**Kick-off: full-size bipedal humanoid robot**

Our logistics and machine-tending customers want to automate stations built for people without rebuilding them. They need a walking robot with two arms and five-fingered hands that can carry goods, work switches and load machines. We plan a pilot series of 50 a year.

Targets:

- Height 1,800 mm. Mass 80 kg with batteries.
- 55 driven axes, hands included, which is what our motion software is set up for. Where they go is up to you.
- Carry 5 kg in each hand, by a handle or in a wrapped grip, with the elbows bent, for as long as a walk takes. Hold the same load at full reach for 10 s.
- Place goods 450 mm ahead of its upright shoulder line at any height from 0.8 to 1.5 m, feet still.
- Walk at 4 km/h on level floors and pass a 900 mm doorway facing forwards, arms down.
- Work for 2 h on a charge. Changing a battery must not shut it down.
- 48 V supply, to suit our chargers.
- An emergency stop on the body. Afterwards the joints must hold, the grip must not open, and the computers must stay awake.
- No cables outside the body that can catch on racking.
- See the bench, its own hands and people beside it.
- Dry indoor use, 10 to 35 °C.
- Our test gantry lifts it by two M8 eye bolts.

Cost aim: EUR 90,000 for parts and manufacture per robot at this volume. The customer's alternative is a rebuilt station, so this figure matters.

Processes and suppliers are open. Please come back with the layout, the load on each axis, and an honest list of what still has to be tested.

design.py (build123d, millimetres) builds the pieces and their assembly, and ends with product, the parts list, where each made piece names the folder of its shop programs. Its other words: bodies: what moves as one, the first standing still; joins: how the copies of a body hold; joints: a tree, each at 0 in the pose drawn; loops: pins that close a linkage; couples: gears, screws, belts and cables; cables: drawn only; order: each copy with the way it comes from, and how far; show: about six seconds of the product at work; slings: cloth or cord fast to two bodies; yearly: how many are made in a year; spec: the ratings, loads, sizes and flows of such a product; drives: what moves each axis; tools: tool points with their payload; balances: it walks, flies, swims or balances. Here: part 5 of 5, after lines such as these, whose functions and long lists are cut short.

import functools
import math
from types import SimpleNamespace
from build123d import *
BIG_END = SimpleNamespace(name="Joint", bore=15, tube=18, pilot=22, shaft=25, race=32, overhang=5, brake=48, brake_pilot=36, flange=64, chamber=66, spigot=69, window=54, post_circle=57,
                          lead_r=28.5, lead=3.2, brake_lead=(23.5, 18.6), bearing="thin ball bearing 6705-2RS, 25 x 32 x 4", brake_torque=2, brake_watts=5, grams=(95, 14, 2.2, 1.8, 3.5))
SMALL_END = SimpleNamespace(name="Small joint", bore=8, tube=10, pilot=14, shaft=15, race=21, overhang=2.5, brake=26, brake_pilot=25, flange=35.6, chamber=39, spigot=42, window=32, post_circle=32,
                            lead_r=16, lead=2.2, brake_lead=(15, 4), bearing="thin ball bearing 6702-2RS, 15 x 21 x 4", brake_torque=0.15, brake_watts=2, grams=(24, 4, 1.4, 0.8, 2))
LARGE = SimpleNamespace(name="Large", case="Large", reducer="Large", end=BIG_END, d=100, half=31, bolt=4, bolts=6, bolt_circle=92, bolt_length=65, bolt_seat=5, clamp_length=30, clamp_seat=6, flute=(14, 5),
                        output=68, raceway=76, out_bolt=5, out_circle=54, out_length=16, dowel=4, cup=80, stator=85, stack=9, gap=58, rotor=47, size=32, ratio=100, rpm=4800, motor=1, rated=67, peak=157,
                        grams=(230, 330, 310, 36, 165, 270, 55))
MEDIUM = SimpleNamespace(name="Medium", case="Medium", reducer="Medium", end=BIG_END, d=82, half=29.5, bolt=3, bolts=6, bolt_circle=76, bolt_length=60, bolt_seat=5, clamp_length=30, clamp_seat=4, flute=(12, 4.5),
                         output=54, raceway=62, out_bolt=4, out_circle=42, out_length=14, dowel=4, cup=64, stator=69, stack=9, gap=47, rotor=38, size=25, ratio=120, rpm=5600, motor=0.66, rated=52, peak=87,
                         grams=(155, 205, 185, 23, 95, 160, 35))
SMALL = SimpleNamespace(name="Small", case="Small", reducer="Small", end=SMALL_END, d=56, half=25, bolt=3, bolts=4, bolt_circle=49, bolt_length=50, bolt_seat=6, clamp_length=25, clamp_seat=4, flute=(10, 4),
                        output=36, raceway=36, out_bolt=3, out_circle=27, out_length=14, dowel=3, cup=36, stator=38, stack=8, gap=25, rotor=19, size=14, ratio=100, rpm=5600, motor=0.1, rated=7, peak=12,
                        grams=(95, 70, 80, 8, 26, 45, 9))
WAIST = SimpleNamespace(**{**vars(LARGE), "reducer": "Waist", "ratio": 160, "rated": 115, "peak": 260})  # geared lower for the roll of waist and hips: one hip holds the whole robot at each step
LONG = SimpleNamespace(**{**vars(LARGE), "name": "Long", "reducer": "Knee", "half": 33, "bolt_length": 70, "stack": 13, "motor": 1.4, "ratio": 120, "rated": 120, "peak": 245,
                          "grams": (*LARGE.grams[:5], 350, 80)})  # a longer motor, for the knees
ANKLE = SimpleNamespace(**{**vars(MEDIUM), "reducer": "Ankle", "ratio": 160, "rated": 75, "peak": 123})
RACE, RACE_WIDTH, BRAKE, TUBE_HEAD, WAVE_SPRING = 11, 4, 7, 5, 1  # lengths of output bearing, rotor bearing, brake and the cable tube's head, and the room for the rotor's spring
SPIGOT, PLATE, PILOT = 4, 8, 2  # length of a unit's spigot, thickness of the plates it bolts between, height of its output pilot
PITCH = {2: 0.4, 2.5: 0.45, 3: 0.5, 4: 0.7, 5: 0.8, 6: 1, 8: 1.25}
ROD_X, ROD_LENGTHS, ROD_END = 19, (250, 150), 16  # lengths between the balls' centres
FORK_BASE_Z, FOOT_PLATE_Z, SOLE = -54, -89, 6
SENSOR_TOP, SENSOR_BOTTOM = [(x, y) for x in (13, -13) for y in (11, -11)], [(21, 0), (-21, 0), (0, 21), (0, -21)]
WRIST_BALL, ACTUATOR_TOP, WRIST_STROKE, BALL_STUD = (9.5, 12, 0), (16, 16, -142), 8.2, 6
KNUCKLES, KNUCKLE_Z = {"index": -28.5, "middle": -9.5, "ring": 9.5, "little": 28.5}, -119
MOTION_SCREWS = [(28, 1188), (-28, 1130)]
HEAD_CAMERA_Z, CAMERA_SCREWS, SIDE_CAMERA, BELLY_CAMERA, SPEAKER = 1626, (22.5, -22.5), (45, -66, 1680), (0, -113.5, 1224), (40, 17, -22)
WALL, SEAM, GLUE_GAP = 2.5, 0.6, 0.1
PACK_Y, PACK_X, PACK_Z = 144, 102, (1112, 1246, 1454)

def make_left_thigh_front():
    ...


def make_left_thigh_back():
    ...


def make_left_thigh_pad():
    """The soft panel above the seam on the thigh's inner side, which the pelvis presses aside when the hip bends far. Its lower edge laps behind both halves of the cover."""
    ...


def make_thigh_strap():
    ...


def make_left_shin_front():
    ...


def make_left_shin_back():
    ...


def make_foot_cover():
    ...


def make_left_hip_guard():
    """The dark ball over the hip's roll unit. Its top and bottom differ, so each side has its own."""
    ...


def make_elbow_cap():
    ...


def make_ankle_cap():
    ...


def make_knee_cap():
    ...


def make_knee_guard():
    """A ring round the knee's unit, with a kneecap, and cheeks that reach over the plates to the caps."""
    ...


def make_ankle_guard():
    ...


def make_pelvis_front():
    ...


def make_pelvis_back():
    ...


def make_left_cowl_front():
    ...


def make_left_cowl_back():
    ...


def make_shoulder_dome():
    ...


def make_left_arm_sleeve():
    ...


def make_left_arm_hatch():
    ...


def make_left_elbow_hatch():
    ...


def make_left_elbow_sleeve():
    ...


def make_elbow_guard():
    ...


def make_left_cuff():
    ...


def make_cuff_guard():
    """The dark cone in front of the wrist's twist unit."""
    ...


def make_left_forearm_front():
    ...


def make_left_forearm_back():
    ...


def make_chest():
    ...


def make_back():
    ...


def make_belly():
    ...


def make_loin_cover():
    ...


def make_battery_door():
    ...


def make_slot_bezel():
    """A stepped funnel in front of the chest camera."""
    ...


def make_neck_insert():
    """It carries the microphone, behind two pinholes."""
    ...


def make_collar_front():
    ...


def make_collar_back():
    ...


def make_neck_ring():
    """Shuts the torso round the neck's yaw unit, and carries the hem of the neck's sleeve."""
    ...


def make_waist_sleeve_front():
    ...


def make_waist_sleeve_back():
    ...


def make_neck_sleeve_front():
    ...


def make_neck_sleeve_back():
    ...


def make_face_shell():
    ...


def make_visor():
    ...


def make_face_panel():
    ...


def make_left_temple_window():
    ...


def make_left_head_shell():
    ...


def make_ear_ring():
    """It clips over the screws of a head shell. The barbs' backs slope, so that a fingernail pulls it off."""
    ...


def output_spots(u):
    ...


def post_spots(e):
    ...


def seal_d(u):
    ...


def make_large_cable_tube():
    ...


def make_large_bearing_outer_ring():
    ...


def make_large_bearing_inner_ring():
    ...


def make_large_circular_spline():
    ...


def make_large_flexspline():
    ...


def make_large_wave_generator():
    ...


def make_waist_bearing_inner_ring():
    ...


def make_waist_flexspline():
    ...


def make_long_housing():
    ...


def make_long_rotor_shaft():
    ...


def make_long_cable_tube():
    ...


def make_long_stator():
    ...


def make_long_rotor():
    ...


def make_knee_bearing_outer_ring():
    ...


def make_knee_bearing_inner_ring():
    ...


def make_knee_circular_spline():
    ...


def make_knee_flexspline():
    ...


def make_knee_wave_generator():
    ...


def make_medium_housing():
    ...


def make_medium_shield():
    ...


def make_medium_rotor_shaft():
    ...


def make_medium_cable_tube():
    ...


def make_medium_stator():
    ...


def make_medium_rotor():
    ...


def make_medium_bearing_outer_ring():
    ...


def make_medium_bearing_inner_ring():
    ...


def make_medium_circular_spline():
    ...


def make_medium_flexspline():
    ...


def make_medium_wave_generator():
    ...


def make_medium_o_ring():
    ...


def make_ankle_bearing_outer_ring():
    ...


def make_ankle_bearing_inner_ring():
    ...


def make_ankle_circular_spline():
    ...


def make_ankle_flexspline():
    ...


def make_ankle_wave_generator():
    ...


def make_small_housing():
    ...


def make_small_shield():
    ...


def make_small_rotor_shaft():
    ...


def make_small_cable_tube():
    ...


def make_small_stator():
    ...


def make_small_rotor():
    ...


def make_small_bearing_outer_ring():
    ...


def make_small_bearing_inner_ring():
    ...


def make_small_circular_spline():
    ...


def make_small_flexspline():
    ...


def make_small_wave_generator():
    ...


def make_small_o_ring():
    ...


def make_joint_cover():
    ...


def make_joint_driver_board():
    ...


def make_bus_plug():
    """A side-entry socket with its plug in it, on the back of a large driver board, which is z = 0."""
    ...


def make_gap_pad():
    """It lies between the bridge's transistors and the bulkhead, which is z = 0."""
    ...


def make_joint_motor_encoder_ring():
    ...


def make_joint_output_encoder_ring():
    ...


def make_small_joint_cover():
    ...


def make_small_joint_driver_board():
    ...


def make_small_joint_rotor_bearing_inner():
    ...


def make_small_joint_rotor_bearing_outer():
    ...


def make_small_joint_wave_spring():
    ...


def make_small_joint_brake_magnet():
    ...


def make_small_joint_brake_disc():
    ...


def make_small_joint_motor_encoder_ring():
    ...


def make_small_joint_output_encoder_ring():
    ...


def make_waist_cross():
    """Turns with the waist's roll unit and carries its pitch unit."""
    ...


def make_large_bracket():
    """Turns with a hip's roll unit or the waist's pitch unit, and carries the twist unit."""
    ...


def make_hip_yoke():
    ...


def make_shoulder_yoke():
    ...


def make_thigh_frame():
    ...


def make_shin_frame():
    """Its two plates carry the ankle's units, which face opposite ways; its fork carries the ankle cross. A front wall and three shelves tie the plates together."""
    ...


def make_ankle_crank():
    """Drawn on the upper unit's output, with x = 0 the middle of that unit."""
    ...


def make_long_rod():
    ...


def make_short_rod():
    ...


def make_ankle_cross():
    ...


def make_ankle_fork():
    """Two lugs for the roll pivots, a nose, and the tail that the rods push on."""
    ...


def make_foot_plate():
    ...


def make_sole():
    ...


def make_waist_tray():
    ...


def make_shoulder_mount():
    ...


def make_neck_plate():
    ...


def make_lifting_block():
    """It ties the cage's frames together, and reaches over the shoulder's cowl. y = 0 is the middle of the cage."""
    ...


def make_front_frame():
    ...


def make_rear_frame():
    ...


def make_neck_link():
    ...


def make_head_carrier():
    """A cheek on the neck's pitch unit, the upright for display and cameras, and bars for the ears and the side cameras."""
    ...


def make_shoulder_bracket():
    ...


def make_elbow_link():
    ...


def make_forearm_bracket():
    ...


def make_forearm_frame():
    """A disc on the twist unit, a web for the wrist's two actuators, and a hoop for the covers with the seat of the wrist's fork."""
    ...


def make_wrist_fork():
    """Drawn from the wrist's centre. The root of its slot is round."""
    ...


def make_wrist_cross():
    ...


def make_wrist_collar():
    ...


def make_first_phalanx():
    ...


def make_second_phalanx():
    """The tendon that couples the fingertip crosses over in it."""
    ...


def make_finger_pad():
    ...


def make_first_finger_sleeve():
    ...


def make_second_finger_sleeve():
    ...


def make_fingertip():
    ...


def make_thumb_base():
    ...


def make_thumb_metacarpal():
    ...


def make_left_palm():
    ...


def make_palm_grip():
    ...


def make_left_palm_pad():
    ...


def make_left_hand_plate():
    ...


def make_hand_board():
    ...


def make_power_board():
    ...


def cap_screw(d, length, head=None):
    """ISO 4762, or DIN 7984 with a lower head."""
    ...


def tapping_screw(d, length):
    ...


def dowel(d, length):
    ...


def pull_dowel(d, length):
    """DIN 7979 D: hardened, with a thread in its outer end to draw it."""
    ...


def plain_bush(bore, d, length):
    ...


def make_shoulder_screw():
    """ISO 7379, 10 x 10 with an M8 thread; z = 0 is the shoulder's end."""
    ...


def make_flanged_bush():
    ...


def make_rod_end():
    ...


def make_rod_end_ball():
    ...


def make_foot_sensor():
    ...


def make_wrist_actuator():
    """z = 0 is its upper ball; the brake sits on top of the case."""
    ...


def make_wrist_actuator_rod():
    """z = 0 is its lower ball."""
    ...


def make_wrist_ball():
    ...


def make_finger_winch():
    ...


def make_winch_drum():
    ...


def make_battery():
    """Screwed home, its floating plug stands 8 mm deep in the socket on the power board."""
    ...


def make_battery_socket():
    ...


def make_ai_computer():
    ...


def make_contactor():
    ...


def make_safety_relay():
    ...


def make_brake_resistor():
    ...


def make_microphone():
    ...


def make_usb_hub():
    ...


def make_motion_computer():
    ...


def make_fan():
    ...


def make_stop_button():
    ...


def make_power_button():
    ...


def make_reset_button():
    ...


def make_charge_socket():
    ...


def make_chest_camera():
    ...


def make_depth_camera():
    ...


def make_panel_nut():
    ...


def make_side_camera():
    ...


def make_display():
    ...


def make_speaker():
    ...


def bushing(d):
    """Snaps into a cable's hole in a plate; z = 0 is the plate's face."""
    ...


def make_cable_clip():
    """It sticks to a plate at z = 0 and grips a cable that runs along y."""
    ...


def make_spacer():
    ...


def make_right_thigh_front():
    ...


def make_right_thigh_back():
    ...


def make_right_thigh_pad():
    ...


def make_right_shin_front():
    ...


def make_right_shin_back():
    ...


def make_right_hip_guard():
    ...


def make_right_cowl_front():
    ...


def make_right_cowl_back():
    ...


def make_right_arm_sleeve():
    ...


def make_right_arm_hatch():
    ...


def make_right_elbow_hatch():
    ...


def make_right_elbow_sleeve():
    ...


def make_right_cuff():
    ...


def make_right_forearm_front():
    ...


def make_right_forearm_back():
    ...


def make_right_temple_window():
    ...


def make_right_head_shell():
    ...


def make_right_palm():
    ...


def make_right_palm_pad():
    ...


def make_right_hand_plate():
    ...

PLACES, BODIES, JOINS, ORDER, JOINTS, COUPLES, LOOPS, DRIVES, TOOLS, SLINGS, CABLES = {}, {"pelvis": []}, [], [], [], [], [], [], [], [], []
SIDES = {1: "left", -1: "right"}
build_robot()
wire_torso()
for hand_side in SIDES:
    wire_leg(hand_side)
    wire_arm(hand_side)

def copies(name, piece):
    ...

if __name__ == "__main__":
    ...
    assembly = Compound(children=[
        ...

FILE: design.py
        *copies("Waist bearing inner ring", make_waist_bearing_inner_ring()),  # Waist bearing inner ring
        *copies("Waist flexspline", make_waist_flexspline()),  # Waist flexspline
        *copies("Large cable tube", make_large_cable_tube()),  # Large cable tube
        *copies("Joint motor encoder ring", make_joint_motor_encoder_ring()),  # Joint motor encoder ring
        *copies("Joint output encoder ring", make_joint_output_encoder_ring()),  # Joint output encoder ring
        *copies("Gap pad", make_gap_pad()),  # Gap pad
        *copies("Joint driver board", make_joint_driver_board()),  # Joint driver board
        *copies("Bus plug", make_bus_plug()),  # Bus plug
        *copies("Joint cover", make_joint_cover()),  # Joint cover
        *copies("Waist cross", make_waist_cross()),  # Waist cross
        *copies("Long housing", make_long_housing()),  # Long housing
        *copies("Long stator", make_long_stator()),  # Long stator
        *copies("Long rotor shaft", make_long_rotor_shaft()),  # Long rotor shaft
        *copies("Long rotor", make_long_rotor()),  # Long rotor
        *copies("Long cable tube", make_long_cable_tube()),  # Long cable tube
        *copies("Large bracket", make_large_bracket()),  # Large bracket
        *copies("Large wave generator", make_large_wave_generator()),  # Large wave generator
        *copies("Large bearing outer ring", make_large_bearing_outer_ring()),  # Large bearing outer ring
        *copies("Large circular spline", make_large_circular_spline()),  # Large circular spline
        *copies("Large bearing inner ring", make_large_bearing_inner_ring()),  # Large bearing inner ring

        *copies("Large flexspline", make_large_flexspline()),  # Large flexspline
        *copies("Waist tray", make_waist_tray()),  # Waist tray
        *copies("Front frame", make_front_frame()),  # Front frame
        *copies("Shoulder mount", make_shoulder_mount()),  # Shoulder mount
        *copies("Lifting block", make_lifting_block()),  # Lifting block
        *copies("Neck plate", make_neck_plate()),  # Neck plate
        *copies("Rear frame", make_rear_frame()),  # Rear frame
        *copies("Safety relay", make_safety_relay()),  # Safety relay
        *copies("Contactor", make_contactor()),  # Contactor
        *copies("Brake resistor", make_brake_resistor()),  # Brake resistor
        *copies("Spacer", make_spacer()),  # Spacer
        *copies("Power board", make_power_board()),  # Power board
        *copies("Battery socket", make_battery_socket()),  # Battery socket
        *copies("AI computer", make_ai_computer()),  # AI computer
        *copies("Small housing", make_small_housing()),  # Small housing
        *copies("Small joint brake magnet", make_small_joint_brake_magnet()),  # Small joint brake magnet
        *copies("Small joint brake disc", make_small_joint_brake_disc()),  # Small joint brake disc
        *copies("Small stator", make_small_stator()),  # Small stator
        *copies("Small rotor shaft", make_small_rotor_shaft()),  # Small rotor shaft
        *copies("Small rotor", make_small_rotor()),  # Small rotor
        *copies("Small shield", make_small_shield()),  # Small shield
        *copies("Small joint rotor bearing outer", make_small_joint_rotor_bearing_outer()),  # Small joint rotor bearing outer
        *copies("Small joint rotor bearing inner", make_small_joint_rotor_bearing_inner()),  # Small joint rotor bearing inner
        *copies("Small wave generator", make_small_wave_generator()),  # Small wave generator
        *copies("Small joint wave spring", make_small_joint_wave_spring()),  # Small joint wave spring
        *copies("Small O-ring", make_small_o_ring()),  # Small O-ring
        *copies("Small bearing outer ring", make_small_bearing_outer_ring()),  # Small bearing outer ring
        *copies("Small circular spline", make_small_circular_spline()),  # Small circular spline
        *copies("Small bearing inner ring", make_small_bearing_inner_ring()),  # Small bearing inner ring
        *copies("Small flexspline", make_small_flexspline()),  # Small flexspline
        *copies("Small cable tube", make_small_cable_tube()),  # Small cable tube
        *copies("Small joint motor encoder ring", make_small_joint_motor_encoder_ring()),  # Small joint motor encoder ring
        *copies("Small joint output encoder ring", make_small_joint_output_encoder_ring()),  # Small joint output encoder ring
        *copies("Small joint driver board", make_small_joint_driver_board()),  # Small joint driver board
        *copies("Small joint cover", make_small_joint_cover()),  # Small joint cover
        *copies("Neck ring", make_neck_ring()),  # Neck ring
        *copies("Neck link", make_neck_link()),  # Neck link
        *copies("Hip yoke", make_hip_yoke()),  # Hip yoke
        *copies("Thigh frame", make_thigh_frame()),  # Thigh frame
        *copies("Cable clip", make_cable_clip()),  # Cable clip
        *copies("Knee wave generator", make_knee_wave_generator()),  # Knee wave generator
        *copies("Knee bearing outer ring", make_knee_bearing_outer_ring()),  # Knee bearing outer ring
        *copies("Knee circular spline", make_knee_circular_spline()),  # Knee circular spline
        *copies("Knee bearing inner ring", make_knee_bearing_inner_ring()),  # Knee bearing inner ring
        *copies("Knee flexspline", make_knee_flexspline()),  # Knee flexspline
        *copies("Knee guard", make_knee_guard()),  # Knee guard
        *copies("Shin frame", make_shin_frame()),  # Shin frame
        *copies("Flanged bush", make_flanged_bush()),  # Flanged bush
        *copies("Foot plate", make_foot_plate()),  # Foot plate
        *copies("Foot sensor", make_foot_sensor()),  # Foot sensor
        *copies("Ankle fork", make_ankle_fork()),  # Ankle fork
        *copies("Foot cover", make_foot_cover()),  # Foot cover
        *copies("Sole", make_sole()),  # Sole
        *copies("Ankle cross", make_ankle_cross()),  # Ankle cross
        *copies("Shoulder screw", make_shoulder_screw()),  # Shoulder screw
        *copies("Ankle guard", make_ankle_guard()),  # Ankle guard
        *copies("Medium housing", make_medium_housing()),  # Medium housing
        *copies("Medium stator", make_medium_stator()),  # Medium stator
        *copies("Medium rotor shaft", make_medium_rotor_shaft()),  # Medium rotor shaft
        *copies("Medium rotor", make_medium_rotor()),  # Medium rotor
        *copies("Medium shield", make_medium_shield()),  # Medium shield
        *copies("Ankle wave generator", make_ankle_wave_generator()),  # Ankle wave generator
        *copies("Medium O-ring", make_medium_o_ring()),  # Medium O-ring
        *copies("Ankle bearing outer ring", make_ankle_bearing_outer_ring()),  # Ankle bearing outer ring
        *copies("Ankle circular spline", make_ankle_circular_spline()),  # Ankle circular spline
        *copies("Ankle bearing inner ring", make_ankle_bearing_inner_ring()),  # Ankle bearing inner ring
        *copies("Ankle flexspline", make_ankle_flexspline()),  # Ankle flexspline
        *copies("Medium cable tube", make_medium_cable_tube()),  # Medium cable tube
        *copies("Ankle crank", make_ankle_crank()),  # Ankle crank
        *copies("Short rod", make_short_rod()),  # Short rod
        *copies("Rod end", make_rod_end()),  # Rod end
        *copies("Rod end ball", make_rod_end_ball()),  # Rod end ball
        *copies("Long rod", make_long_rod()),  # Long rod
        *copies("Ankle cap", make_ankle_cap()),  # Ankle cap
        *copies("Knee cap", make_knee_cap()),  # Knee cap
        *copies("Left shin front", make_left_shin_front()),  # Left shin front
        *copies("Left shin back", make_left_shin_back()),  # Left shin back
        *copies("Left hip guard", make_left_hip_guard()),  # Left hip guard
        *copies("Right shin front", make_right_shin_front()),  # Right shin front
        *copies("Right shin back", make_right_shin_back()),  # Right shin back
        *copies("Right hip guard", make_right_hip_guard()),  # Right hip guard
        *copies("Waist sleeve front", make_waist_sleeve_front()),  # Waist sleeve front
        *copies("Waist sleeve back", make_waist_sleeve_back()),  # Waist sleeve back
        *copies("Pelvis front", make_pelvis_front()),  # Pelvis front
        *copies("Pelvis back", make_pelvis_back()),  # Pelvis back
        *copies("Left thigh front", make_left_thigh_front()),  # Left thigh front
        *copies("Thigh strap", make_thigh_strap()),  # Thigh strap
        *copies("Left thigh back", make_left_thigh_back()),  # Left thigh back
        *copies("Left thigh pad", make_left_thigh_pad()),  # Left thigh pad
        *copies("Right thigh front", make_right_thigh_front()),  # Right thigh front
        *copies("Right thigh back", make_right_thigh_back()),  # Right thigh back
        *copies("Right thigh pad", make_right_thigh_pad()),  # Right thigh pad
        *copies("Medium wave generator", make_medium_wave_generator()),  # Medium wave generator
        *copies("Medium bearing outer ring", make_medium_bearing_outer_ring()),  # Medium bearing outer ring
        *copies("Medium circular spline", make_medium_circular_spline()),  # Medium circular spline
        *copies("Medium bearing inner ring", make_medium_bearing_inner_ring()),  # Medium bearing inner ring
        *copies("Medium flexspline", make_medium_flexspline()),  # Medium flexspline
        *copies("Shoulder yoke", make_shoulder_yoke()),  # Shoulder yoke
        *copies("Shoulder bracket", make_shoulder_bracket()),  # Shoulder bracket
        *copies("Left arm sleeve", make_left_arm_sleeve()),  # Left arm sleeve
        *copies("Elbow link", make_elbow_link()),  # Elbow link
        *copies("Left elbow sleeve", make_left_elbow_sleeve()),  # Left elbow sleeve
        *copies("Elbow guard", make_elbow_guard()),  # Elbow guard
        *copies("Forearm bracket", make_forearm_bracket()),  # Forearm bracket
        *copies("Cuff guard", make_cuff_guard()),  # Cuff guard
        *copies("Left cuff", make_left_cuff()),  # Left cuff
        *copies("Forearm frame", make_forearm_frame()),  # Forearm frame
        *copies("Wrist fork", make_wrist_fork()),  # Wrist fork
        *copies("Left palm", make_left_palm()),  # Left palm
        *copies("Finger winch", make_finger_winch()),  # Finger winch
        *copies("Winch drum", make_winch_drum()),  # Winch drum
        *copies("Hand board", make_hand_board()),  # Hand board
        *copies("Left hand plate", make_left_hand_plate()),  # Left hand plate
        *copies("Left palm pad", make_left_palm_pad()),  # Left palm pad
        *copies("Palm grip", make_palm_grip()),  # Palm grip
        *copies("First phalanx", make_first_phalanx()),  # First phalanx
        *copies("First finger sleeve", make_first_finger_sleeve()),  # First finger sleeve
        *copies("Finger pad", make_finger_pad()),  # Finger pad
        *copies("Second phalanx", make_second_phalanx()),  # Second phalanx
        *copies("Second finger sleeve", make_second_finger_sleeve()),  # Second finger sleeve
        *copies("Fingertip", make_fingertip()),  # Fingertip
        *copies("Thumb metacarpal", make_thumb_metacarpal()),  # Thumb metacarpal
        *copies("Thumb base", make_thumb_base()),  # Thumb base
        *copies("Wrist collar", make_wrist_collar()),  # Wrist collar
        *copies("Wrist cross", make_wrist_cross()),  # Wrist cross
        *copies("Wrist actuator", make_wrist_actuator()),  # Wrist actuator
        *copies("Wrist actuator rod", make_wrist_actuator_rod()),  # Wrist actuator rod
        *copies("Wrist ball", make_wrist_ball()),  # Wrist ball
        *copies("Left forearm front", make_left_forearm_front()),  # Left forearm front
        *copies("Left forearm back", make_left_forearm_back()),  # Left forearm back
        *copies("Elbow cap", make_elbow_cap()),  # Elbow cap
        *copies("Left elbow hatch", make_left_elbow_hatch()),  # Left elbow hatch
        *copies("Left arm hatch", make_left_arm_hatch()),  # Left arm hatch
        *copies("Left cowl front", make_left_cowl_front()),  # Left cowl front
        *copies("Left cowl back", make_left_cowl_back()),  # Left cowl back
        *copies("Shoulder dome", make_shoulder_dome()),  # Shoulder dome
        *copies("Right arm sleeve", make_right_arm_sleeve()),  # Right arm sleeve
        *copies("Right elbow sleeve", make_right_elbow_sleeve()),  # Right elbow sleeve
        *copies("Right cuff", make_right_cuff()),  # Right cuff
        *copies("Right palm", make_right_palm()),  # Right palm
        *copies("Right hand plate", make_right_hand_plate()),  # Right hand plate
        *copies("Right palm pad", make_right_palm_pad()),  # Right palm pad
        *copies("Right forearm front", make_right_forearm_front()),  # Right forearm front
        *copies("Right forearm back", make_right_forearm_back()),  # Right forearm back
        *copies("Right elbow hatch", make_right_elbow_hatch()),  # Right elbow hatch
        *copies("Right arm hatch", make_right_arm_hatch()),  # Right arm hatch
        *copies("Right cowl front", make_right_cowl_front()),  # Right cowl front
        *copies("Right cowl back", make_right_cowl_back()),  # Right cowl back
        *copies("Chest", make_chest()),  # Chest
        *copies("Slot bezel", make_slot_bezel()),  # Slot bezel
        *copies("Chest camera", make_chest_camera()),  # Chest camera
        *copies("Neck insert", make_neck_insert()),  # Neck insert
        *copies("Microphone", make_microphone()),  # Microphone
        *copies("Speaker", make_speaker()),  # Speaker
        *copies("Belly", make_belly()),  # Belly
        *copies("Depth camera", make_depth_camera()),  # Depth camera
        *copies("Loin cover", make_loin_cover()),  # Loin cover
        *copies("Fan", make_fan()),  # Fan
        *copies("Motion computer", make_motion_computer()),  # Motion computer
        *copies("Stop button", make_stop_button()),  # Stop button
        *copies("Panel nut", make_panel_nut()),  # Panel nut
        *copies("Power button", make_power_button()),  # Power button
        *copies("Reset button", make_reset_button()),  # Reset button
        *copies("Charge socket", make_charge_socket()),  # Charge socket
        *copies("Back", make_back()),  # Back
        *copies("Battery", make_battery()),  # Battery
        *copies("Battery door", make_battery_door()),  # Battery door
        *copies("Neck sleeve front", make_neck_sleeve_front()),  # Neck sleeve front
        *copies("Neck sleeve back", make_neck_sleeve_back()),  # Neck sleeve back
        *copies("Collar front", make_collar_front()),  # Collar front
        *copies("Collar back", make_collar_back()),  # Collar back
        *copies("Head carrier", make_head_carrier()),  # Head carrier
        *copies("Display", make_display()),  # Display
        *copies("USB hub", make_usb_hub()),  # USB hub
        *copies("Side camera", make_side_camera()),  # Side camera
        *copies("Face shell", make_face_shell()),  # Face shell
        *copies("Visor", make_visor()),  # Visor
        *copies("Face panel", make_face_panel()),  # Face panel
        *copies("Left temple window", make_left_temple_window()),  # Left temple window
        *copies("Right temple window", make_right_temple_window()),  # Right temple window
        *copies("Left head shell", make_left_head_shell()),  # Left head shell
        *copies("Ear ring", make_ear_ring()),  # Ear ring
        *copies("Right head shell", make_right_head_shell()),  # Right head shell
        *copies("Bushing 10", bushing(10)),  # Bushing 10
        *copies("Bushing 12", bushing(12)),  # Bushing 12
        *copies("Bushing 16", bushing(16)),  # Bushing 16
        *copies("Bushing 18", bushing(18)),  # Bushing 18
        *copies("Bushing 26", bushing(26)),  # Bushing 26
        *copies("Bushing 7", bushing(7)),  # Bushing 7
        *copies("Dowel 3x10", dowel(3, 10)),  # Dowel 3x10
        *copies("Dowel 4x10", dowel(4, 10)),  # Dowel 4x10
        *copies("Hinge pin 3x14", dowel(3, 14)),  # Hinge pin 3x14
        *copies("Hinge pin 3x20", dowel(3, 20)),  # Hinge pin 3x20
        *copies("Hinge pin 3x28", dowel(3, 28)),  # Hinge pin 3x28
        *copies("Hinge pin 3x32", dowel(3, 32)),  # Hinge pin 3x32
        *copies("Low head screw M3x8", cap_screw(3, 8, 2)),  # Low head screw M3x8
        *copies("Low head screw M5x12", cap_screw(5, 12, 3.5)),  # Low head screw M5x12
        *copies("Plain bush 5x7x4", plain_bush(5, 7, 4)),  # Plain bush 5x7x4
        *copies("Plain bush 5x7x8", plain_bush(5, 7, 8)),  # Plain bush 5x7x8
        *copies("Pull dowel 5x12", pull_dowel(5, 12)),  # Pull dowel 5x12
        *copies("Pull dowel 5x14", pull_dowel(5, 14)),  # Pull dowel 5x14
        *copies("Screw M2.5x16", cap_screw(2.5, 16)),  # Screw M2.5x16
        *copies("Screw M2.5x8", cap_screw(2.5, 8)),  # Screw M2.5x8
        *copies("Screw M2x10", cap_screw(2, 10)),  # Screw M2x10
        *copies("Screw M3x10", cap_screw(3, 10)),  # Screw M3x10
        *copies("Screw M3x14", cap_screw(3, 14)),  # Screw M3x14
        *copies("Screw M3x16", cap_screw(3, 16)),  # Screw M3x16
        *copies("Screw M3x20", cap_screw(3, 20)),  # Screw M3x20
        *copies("Screw M3x25", cap_screw(3, 25)),  # Screw M3x25
        *copies("Screw M3x30", cap_screw(3, 30)),  # Screw M3x30
        *copies("Screw M3x50", cap_screw(3, 50)),  # Screw M3x50
        *copies("Screw M3x60", cap_screw(3, 60)),  # Screw M3x60
        *copies("Screw M3x8", cap_screw(3, 8)),  # Screw M3x8
        *copies("Screw M4x10", cap_screw(4, 10)),  # Screw M4x10
        *copies("Screw M4x14", cap_screw(4, 14)),  # Screw M4x14
        *copies("Screw M4x16", cap_screw(4, 16)),  # Screw M4x16
        *copies("Screw M4x65", cap_screw(4, 65)),  # Screw M4x65
        *copies("Screw M4x70", cap_screw(4, 70)),  # Screw M4x70
        *copies("Screw M4x8", cap_screw(4, 8)),  # Screw M4x8
        *copies("Screw M5x10", cap_screw(5, 10)),  # Screw M5x10
        *copies("Screw M5x12", cap_screw(5, 12)),  # Screw M5x12
        *copies("Screw M5x16", cap_screw(5, 16)),  # Screw M5x16
        *copies("Screw M6x25", cap_screw(6, 25)),  # Screw M6x25
        *copies("Tapping screw 2.2x6.5", tapping_screw(2.2, 6.5)),  # Tapping screw 2.2x6.5
        *copies("Tapping screw 2.2x9.5", tapping_screw(2.2, 9.5)),  # Tapping screw 2.2x9.5
        *copies("Tapping screw 2.9x13", tapping_screw(2.9, 13)),  # Tapping screw 2.9x13
        *copies("Tapping screw 2.9x16", tapping_screw(2.9, 16)),  # Tapping screw 2.9x16
        *copies("Tapping screw 2.9x19", tapping_screw(2.9, 19)),  # Tapping screw 2.9x19
        *copies("Tapping screw 2.9x9.5", tapping_screw(2.9, 9.5)),  # Tapping screw 2.9x9.5
    ])


def made(material, finish, *names, **more):
    return {name: {"folder": name.lower().replace(" ", "_"), "material": material, "finish": finish, **more} for name in names}


def pair(*names):
    return [f"{side} {name}" for name in names for side in ("Left", "Right")]


def bought(name, finish, material, grams, **more):
    return {"bought": name, "finish": finish, "material": material, "grams": grams, **more}


def thread(d, start, end, male=False, pitch=None):
    return {"male": male, "d": d, "pitch": pitch or PITCH[d], "from": list(start), "to": list(end)}


def unit_pieces(u):
    reducer = f"flat strain wave reducer size {u.size}, {u.ratio}:1, with crossed roller bearing and strain gauges on its diaphragm, flange turned to {u.d} mm"
    motor = f"frameless servo motor {u.stator} x {u.stack}, 48 V, {u.motor} N m, {u.rpm} rpm"
    outer, inner, circular, flex, wave, winding, magnets = u.grams
    tapped = [thread(u.out_bolt, (x, y, 0), (x, y, 1 - RACE)) for x, y in output_spots(u)]
    return {**made(ALUMINIUM, BLACK, u.name + " housing"), **made(STEEL, "blackened steel", u.case + " shield", u.name + " cable tube"), **made(STEEL, "steel", u.name + " rotor shaft"),
            u.name + " stator": bought(motor, "copper", "copper", winding), u.name + " rotor": bought(motor, "steel", "steel", magnets),
            u.reducer + " bearing outer ring": bought(reducer, "blackened steel", "steel", outer), u.reducer + " bearing inner ring": bought(reducer, "steel", "steel", inner, threads=tapped),
            u.reducer + " circular spline": bought(reducer, "blackened steel", "steel", circular), u.reducer + " flexspline": bought(reducer, "steel", "steel", flex),
            u.reducer + " wave generator": bought(reducer, "steel", "steel", wave), u.case + " O-ring": {"bought": f"ORING {seal_d(u):g}x1"}}


def end_pieces(e):
    brake, (magnet, disc, motor_ring, output_ring, half_bearing) = f"spring-applied brake 48 V {e.brake_watts} W, {e.brake_torque} N m", e.grams
    bearing = bought(e.bearing, "steel", "steel", half_bearing)
    return {**made("PA12", "black plastic", e.name + " cover"), **made("FR4", "green plastic", e.name + " driver board"),
            e.name + " rotor bearing inner": bearing, e.name + " rotor bearing outer": bearing,
            e.name + " wave spring": bought(f"wave spring washer for a {e.race} mm bearing, 1.8 mm free, 30 N at {WAVE_SPRING} mm", "steel", "spring steel", round(e.race / 160, 2), flexible=True),
            e.name + " brake magnet": bought(brake, "zinc steel", "steel", magnet, threads=[thread(2, (x, y, 0), (x, y, 2)) for x, y in post_spots(e)]), e.name + " brake disc": bought(brake, "steel", "steel", disc),
            e.name + " motor encoder ring": bought(f"magnetic encoder ring, bore {e.shaft - 1}", "blackened steel", "steel", motor_ring),
            e.name + " output encoder ring": bought(f"magnetic encoder ring, bore {e.tube - 1}", "blackened steel", "steel", output_ring)}


ALUMINIUM, STEEL, BLACK, WHITE, DARK = "aluminium 7075-T6", "alloy steel 42CrMo4", "#26282c aluminium", "#f1f2f4 paint", "#3c4048 paint"
WINCH = "coreless gear motor 13 mm, 12 V 3 W, 0.28 N m rated, 0.5 N m peak, with no-back clutch, encoder, plug-in pins and winch drum"
ACTUATOR, ROD_END_NAME = "linear servo actuator 18 mm with roller screw, spring-applied brake and ball ends, 12 V 15 W, 650 N at 15 mm/s, 20 mm stroke", "high-misalignment rod end M6 with ball, 6 mm bore, 27 degrees each way"
PIECES = {
    **made("PA12", WHITE, *pair("thigh front", "thigh back", "shin front", "shin back"), "Foot cover", "Pelvis front", "Pelvis back", "Chest", "Collar front", "Collar back", inside="#1c1d20 paint"),
    **made("PA12", WHITE, *pair("cowl front", "cowl back", "arm sleeve", "arm hatch", "elbow sleeve", "elbow hatch", "cuff", "forearm front", "forearm back", "hand plate"), "Shoulder dome", "Knee cap", "Ankle cap", "Elbow cap",
           "Back", "First finger sleeve", "Second finger sleeve", "Fingertip", "Thumb metacarpal"),
    **made("PA12", DARK, *pair("hip guard", "head shell", "palm", "palm pad"), "Knee guard", "Ankle guard", "Elbow guard", "Cuff guard", "Belly", "Loin cover", "Battery door", "Slot bezel", "Neck insert",
           "Face shell", "Neck ring", "Ear ring", "First phalanx", "Second phalanx", "Thumb base"),
    **made("PA12", "black plastic", "Thigh strap"), **made("resin", "#63666f clear plastic", "Visor", "Face panel"), **made("resin", "#101114 clear plastic", *pair("temple window")),
    **made("fabric", "#1e2026 fabric", "Waist sleeve front", "Waist sleeve back", "Neck sleeve front", "Neck sleeve back"), **made("rubber", "black rubber", "Sole", "Finger pad", "Palm grip"), **made("rubber EPDM", "#e4e6ea rubber", *pair("thigh pad")),
    **made(ALUMINIUM, BLACK, "Pelvis frame", "Waist cross", "Large bracket", "Hip yoke", "Thigh frame", "Shin frame", "Foot plate", "Waist tray",
           "Front frame", "Rear frame", "Shoulder mount", "Lifting block", "Neck plate", "Neck link", "Head carrier", "Shoulder yoke", "Shoulder bracket", "Elbow link", "Forearm bracket"),
    **made(STEEL, "blackened steel", "Ankle crank", "Long rod", "Short rod", "Ankle cross", "Ankle fork"),
    **made(ALUMINIUM, "aluminium", "Forearm frame"), **made(STEEL, "zinc steel", "Wrist fork", "Wrist cross", "Wrist collar"), **made("FR4", "green plastic", "Power board", "Hand board"),
    **unit_pieces(LARGE), **unit_pieces(WAIST), **unit_pieces(LONG), **unit_pieces(MEDIUM), **unit_pieces(ANKLE), **unit_pieces(SMALL), **end_pieces(BIG_END), **end_pieces(SMALL_END),
    "Bus plug": bought("AMASS XT30PW (2+2) side-entry socket with its keyed plug, 48 V 15 A, 30 A peak", "yellow plastic", "plastic", 3), "Gap pad": bought("thermal gap pad 1.6 mm, 5 W/m K, self-adhesive", "grey rubber", "silicone", 1.3),
    **{name: {"bought": "ISO4762 " + name.split()[-1]} for name in PLACES if name.startswith("Screw ")},
    **{name: {"bought": "TAPPING " + name.split()[-1]} for name in PLACES if name.startswith("Tapping screw ")},
    **{name: {"bought": "ISO2338 " + name.split()[-1]} for name in PLACES if name.startswith("Dowel ")},
    **{name: bought(f"nylon snap bushing for a {name.split()[-1]} mm hole", "black plastic", "nylon", 0.5) for name in PLACES if name.startswith("Bushing ")},
    **{name: bought("solid hinge pin with a knurled end, " + name.split()[-1], "steel", "stainless steel", round(0.055 * int(name.split("x")[-1]), 1)) for name in PLACES if name.startswith("Hinge pin ")},
    **{name: bought("DIN 7979 D hardened pull dowel " + name.split()[-1], "steel", "hardened steel", 1.8) for name in PLACES if name.startswith("Pull dowel ")},
    **{name: bought("plain bush, PTFE-lined bronze, " + name.split()[-1], "bronze", "bronze", round(0.15 * int(name.split("x")[-1]), 1)) for name in PLACES if name.startswith("Plain bush ")},
    **{f"Low head screw M{d}x{length}": bought(f"DIN 7984 low head screw M{d} x {length}", "blackened steel", "steel", grams, threads=[thread(d, (0, 0, 0), (0, 0, -length), True)])
       for d, length, grams in ((5, 12, 3), (3, 8, 0.7))},
    "Shoulder screw": bought("ISO 7379 shoulder screw 10 x 10, M8", "blackened steel", "steel", 20, threads=[thread(8, (0, 0, 0), (0, 0, -13), True)]),
    "Flanged bush": bought("flanged plain bush 10 x 12 x 9, PTFE-lined bronze", "bronze", "bronze", 4),
    "Rod end": bought(ROD_END_NAME, "zinc steel", "steel", 16, threads=[thread(6, (0, 0, -ROD_END), (0, 0, -ROD_END - 12), True)]), "Rod end ball": bought(ROD_END_NAME, "steel", "steel", 7),
    "Foot sensor": bought("six-axis force and torque sensor, 56 mm, 3000 N, 48 V, CAN with its terminator", "blackened steel", "aluminium", 170,
                          threads=[thread(5, (x, y, FORK_BASE_Z - PLATE), (x, y, FORK_BASE_Z - PLATE - 9.5)) for x, y in SENSOR_TOP] + [thread(5, (x, y, FOOT_PLATE_Z + PLATE), (x, y, FOOT_PLATE_Z + PLATE + 9)) for x, y in SENSOR_BOTTOM]),
    "Wrist actuator": bought(ACTUATOR, "black plastic", "aluminium", 80), "Wrist actuator rod": bought(ACTUATOR, "steel", "steel", 8),
    "Wrist ball": bought(ACTUATOR, "steel", "steel", 2, threads=[thread(3, (0, BALL_STUD, 0), (0, -1, 0))]),
    "Finger winch": bought(WINCH, "steel", "steel", 15), "Winch drum": bought(WINCH, "brass", "brass", 1),
    "Battery": bought("lithium-ion battery pack 48 V 0.9 kWh in an aluminium case, with protection, fuse, thermistors, a CAN monitor and a keyed floating plug", "#26282c aluminium", "aluminium", 5500),
    "Battery socket": bought("blind-mate board socket with two 60 A pins and a CAN pair", "yellow plastic", "brass", 7),
    "AI computer": bought("embedded AI computer 19 V 60 W, with Ethernet, USB ports, an audio amplifier, heat sink and fan", "#26282c aluminium", "aluminium", 700),
    "Motion computer": bought("real-time motion computer 12 V 10 W, with Ethernet and seven terminated CAN ports", "#26282c aluminium", "aluminium", 160,
                              threads=[thread(3, (x, PACK_Y - WALL, z), (x, PACK_Y - WALL - 7, z)) for x, z in MOTION_SCREWS]),
    "Contactor": bought("DC contactor 80 V 60 A with precharge and mirror contact, coil 12 V", "black plastic", "plastic", 110), "Pelvis IMU": bought("inertial measurement unit 48 V, CAN with its terminator", "#26282c aluminium", "aluminium", 20),
    "Safety relay": bought("two-channel safety relay 12 V 2 W, with cross-fault detection, monitored reset, and outputs at once and after 2 s", "yellow plastic", "plastic", 70),
    "Brake resistor": bought("wire-wound resistor 4.7 ohm 50 W in an aluminium case, 700 W for 1 s, with thermal cut-out", "aluminium", "aluminium", 60),
    "Microphone": bought("two-capsule microphone module, USB 5 V 0.2 W", "black plastic", "plastic", 3), "USB hub": bought("four-port USB 3 hub module, 5 V 3 A", "black plastic", "plastic", 10),
    "Fan": bought("fan 40 x 10, 12 V 1 W", "black plastic", "plastic", 14),
    "Stop button": bought("emergency stop button 16 mm, two NC contacts", "#c0281e plastic", "plastic", 18, threads=[thread(16, (0, 0, 0), (0, -12, 0), True, 1)]),
    **{name: bought(text, "black plastic", "aluminium", 12, threads=[thread(16, (0, 0, 0), (0, -12, 0), True, 1)])
       for name, text in (("Power button", "latching push button 16 mm, 60 V 5 A"), ("Reset button", "push button 16 mm, 24 V 1 A"), ("Charge socket", "keyed panel socket 16 mm, two poles, 60 V 10 A"))},
    "Panel nut": bought("panel nut M16 x 1", "black plastic", "plastic", 1, threads=[thread(16, (0, 0, 0), (0, 0, 4), pitch=1)]),
    "Chest camera": bought("wide-base stereo depth camera, USB 5 V 3 W", "black plastic", "aluminium", 110),
    "Depth camera": bought("stereo depth camera, USB 5 V 2 W", "black plastic", "aluminium", 45, threads=[thread(3, (x, 14, 0), (x, 9, 0)) for x in CAMERA_SCREWS]),
    "Side camera": bought("wide-angle camera module, USB 5 V 0.5 W", "black plastic", "plastic", 6), "Display": bought("OLED display module 4 inch, USB 5 V 2 W", "black plastic", "glass", 45),
    "Speaker": bought("loudspeaker 34 mm, 4 ohm 3 W", "black plastic", "steel", 16), "Cable clip": bought("self-adhesive nylon cable clip", "black plastic", "nylon", 0.3),
    "Spacer": bought("nylon spacer 3.2 x 6 x 8", "white plastic", "nylon", 0.2),
}


def both(angles):
    return {f"{side} {joint}": value for side in SIDES.values() for joint, value in angles.items()}


def stride(ahead, behind):
    return {f"{ahead} hip pitch": 38, f"{ahead} knee": 65, f"{ahead} hip roll": 4, f"{ahead} hip twist": 4, f"{ahead} upper crank": 14, f"{ahead} lower crank": 8,
            **{f"{behind} {joint}": 0 for joint in STANDING}, f"{behind} shoulder pitch": 30, f"{behind} elbow": 30, f"{ahead} shoulder pitch": -15, f"{ahead} elbow": 0}


def grip(curl):
    return both({**{f"{finger} {joint}": curl for finger in KNUCKLES for joint in ("root", "middle")}, "thumb swing": curl / 4, "thumb root": curl / 6, "thumb middle": curl / 4, "thumb tip": curl / 2})


STANDING = dict.fromkeys(("hip pitch", "knee", "hip roll", "hip twist", "upper crank", "lower crank"), 0)
SHOW = [{"move": {**stride("left", "right"), **both({"shoulder roll": 8}), "waist roll": -4}, "seconds": 1},
        {"move": {**stride("right", "left"), "waist roll": 4}, "seconds": 1},
        {"move": {**both({**STANDING, "shoulder pitch": 45, "elbow": 20, "shoulder roll": 14, "outer ram": 4, "inner ram": -4}), **grip(-5), "waist roll": 0, "waist pitch": 14, "neck pitch": 15}, "seconds": 1.2},
        {"move": {**both({"arm twist": -12, "shoulder roll": 6, "outer ram": 0, "inner ram": 0}), **grip(45)}, "seconds": 0.8},
        {"move": {**both({"shoulder pitch": 35, "elbow": 75, "wrist twist": 80}), "waist pitch": 0, "neck pitch": 0, "waist yaw": 25, "neck yaw": 35}, "seconds": 1.3},
        {"move": {**both({"shoulder pitch": 65, "elbow": 30}), **grip(0)}, "seconds": 0.9}]

product = {
    "name": "Full-size humanoid robot",
    "yearly": 50,  # a pilot series
    "pieces": PIECES,
    "bodies": BODIES,
    "joins": JOINS,  # every screw in metal is set with medium threadlocker, which no join names
    "joints": JOINTS,
    "loops": LOOPS,
    "couples": COUPLES,
    "drives": DRIVES,
    "tools": TOOLS,
    "slings": SLINGS,
    # Rails
    #   48 V, 30 A: two battery packs, each with its own protection and fuse, plug into sockets on the power board and feed it through an ideal diode each, so that a full one can replace
    #   a flat one while the other runs. The charge socket on the back reaches both through a 10 A fuse and a diode each, and is dead without its charger (54.6 V, 6 A).
    #   48 V for the drives: through two contactors in series, which precharge, and a fuse each to the legs (20 A), the waist (15 A), the arms (10 A) and the neck (3 A).
    #   That is supply current, far less than the windings' at a joint's usual speed; the motion computer holds each leg to 15 A in the mean and 30 A for a second, as its plugs bear.
    #   What the joints give back beyond the others' need goes into the brake resistor, which a chopper on the power board switches on at 56 V, and whenever the contactors are off.
    #   19 V, 5 A for the AI computer, and 12 V, 5 A for the motion computer, the fans and the safety relay: converters on the power board, behind a 5 A fuse and the power button.
    #   5 V, 3 A: the AI computer's USB ports, for the torso's cameras, the microphone and the hub in the head, which serves the display and three cameras; its amplifier drives the loudspeakers.
    #   12 V, 5 A in each hand: a converter on the hand board, for all winches and one wrist actuator at once, or both actuators and eight winches; the others hold without current.
    # Drivers and inputs
    #   Each joint unit has its own driver board (large and medium 16 A in the winding, 33 A peak; small 2.5 A peak) with the brake's switch and inputs for the winding's thermistor
    #   and the torque sensor; a large board's bridge has a thermistor too, and is cooled by the housing through a gap pad. Both encoders sit on that board.
    #   A flat hybrid cable with 48 V and a CAN pair is soldered to each large board, runs through its cable tube, and plugs into the next (XT30 2+2, lying flat; Gecko on small units).
    #   The thin cables to the foot sensors, the pelvis IMU and the wrists leave their boards behind a 3 A fuse.
    #   The hand board has a current-limited bridge (0.5 A) and an encoder input for each winch, whose pins plug into it, and one flat plug for its supply and the wrist's two servo actuators.
    #   The six CAN buses of the limbs and that of the packs meet on the power board and go on to the motion computer, which an Ethernet cable joins to the AI computer.
    #   Each bus has 120 ohm at that computer. Those of legs, waist and arms have it again at the foot sensor, the pelvis IMU and the hand board; the short ones of neck and packs need no second.
    # Stop: the red button's two contacts go to the safety relay. That tells the motion computer at once, and drops both contactors 2 s later. The motion computer halts and brakes
    #   arms, waist and neck at once, and the legs when they have brought the robot to a standstill; a driver board that no longer hears it brakes by itself. All this happens
    #   while the computers stay on. The motion computer can trip it too. Only the reset button brings the drives back, and only if both contactors' mirror contacts have closed.
    #   The wrists' brakes and the winches' clutches keep the grip without power.
    "cables": CABLES,
    "order": ORDER,
    "balances": True,
    "show": SHOW,
    "spec": {"grams": 80000, "size": [None, None, 1800], "volts": 48},
}
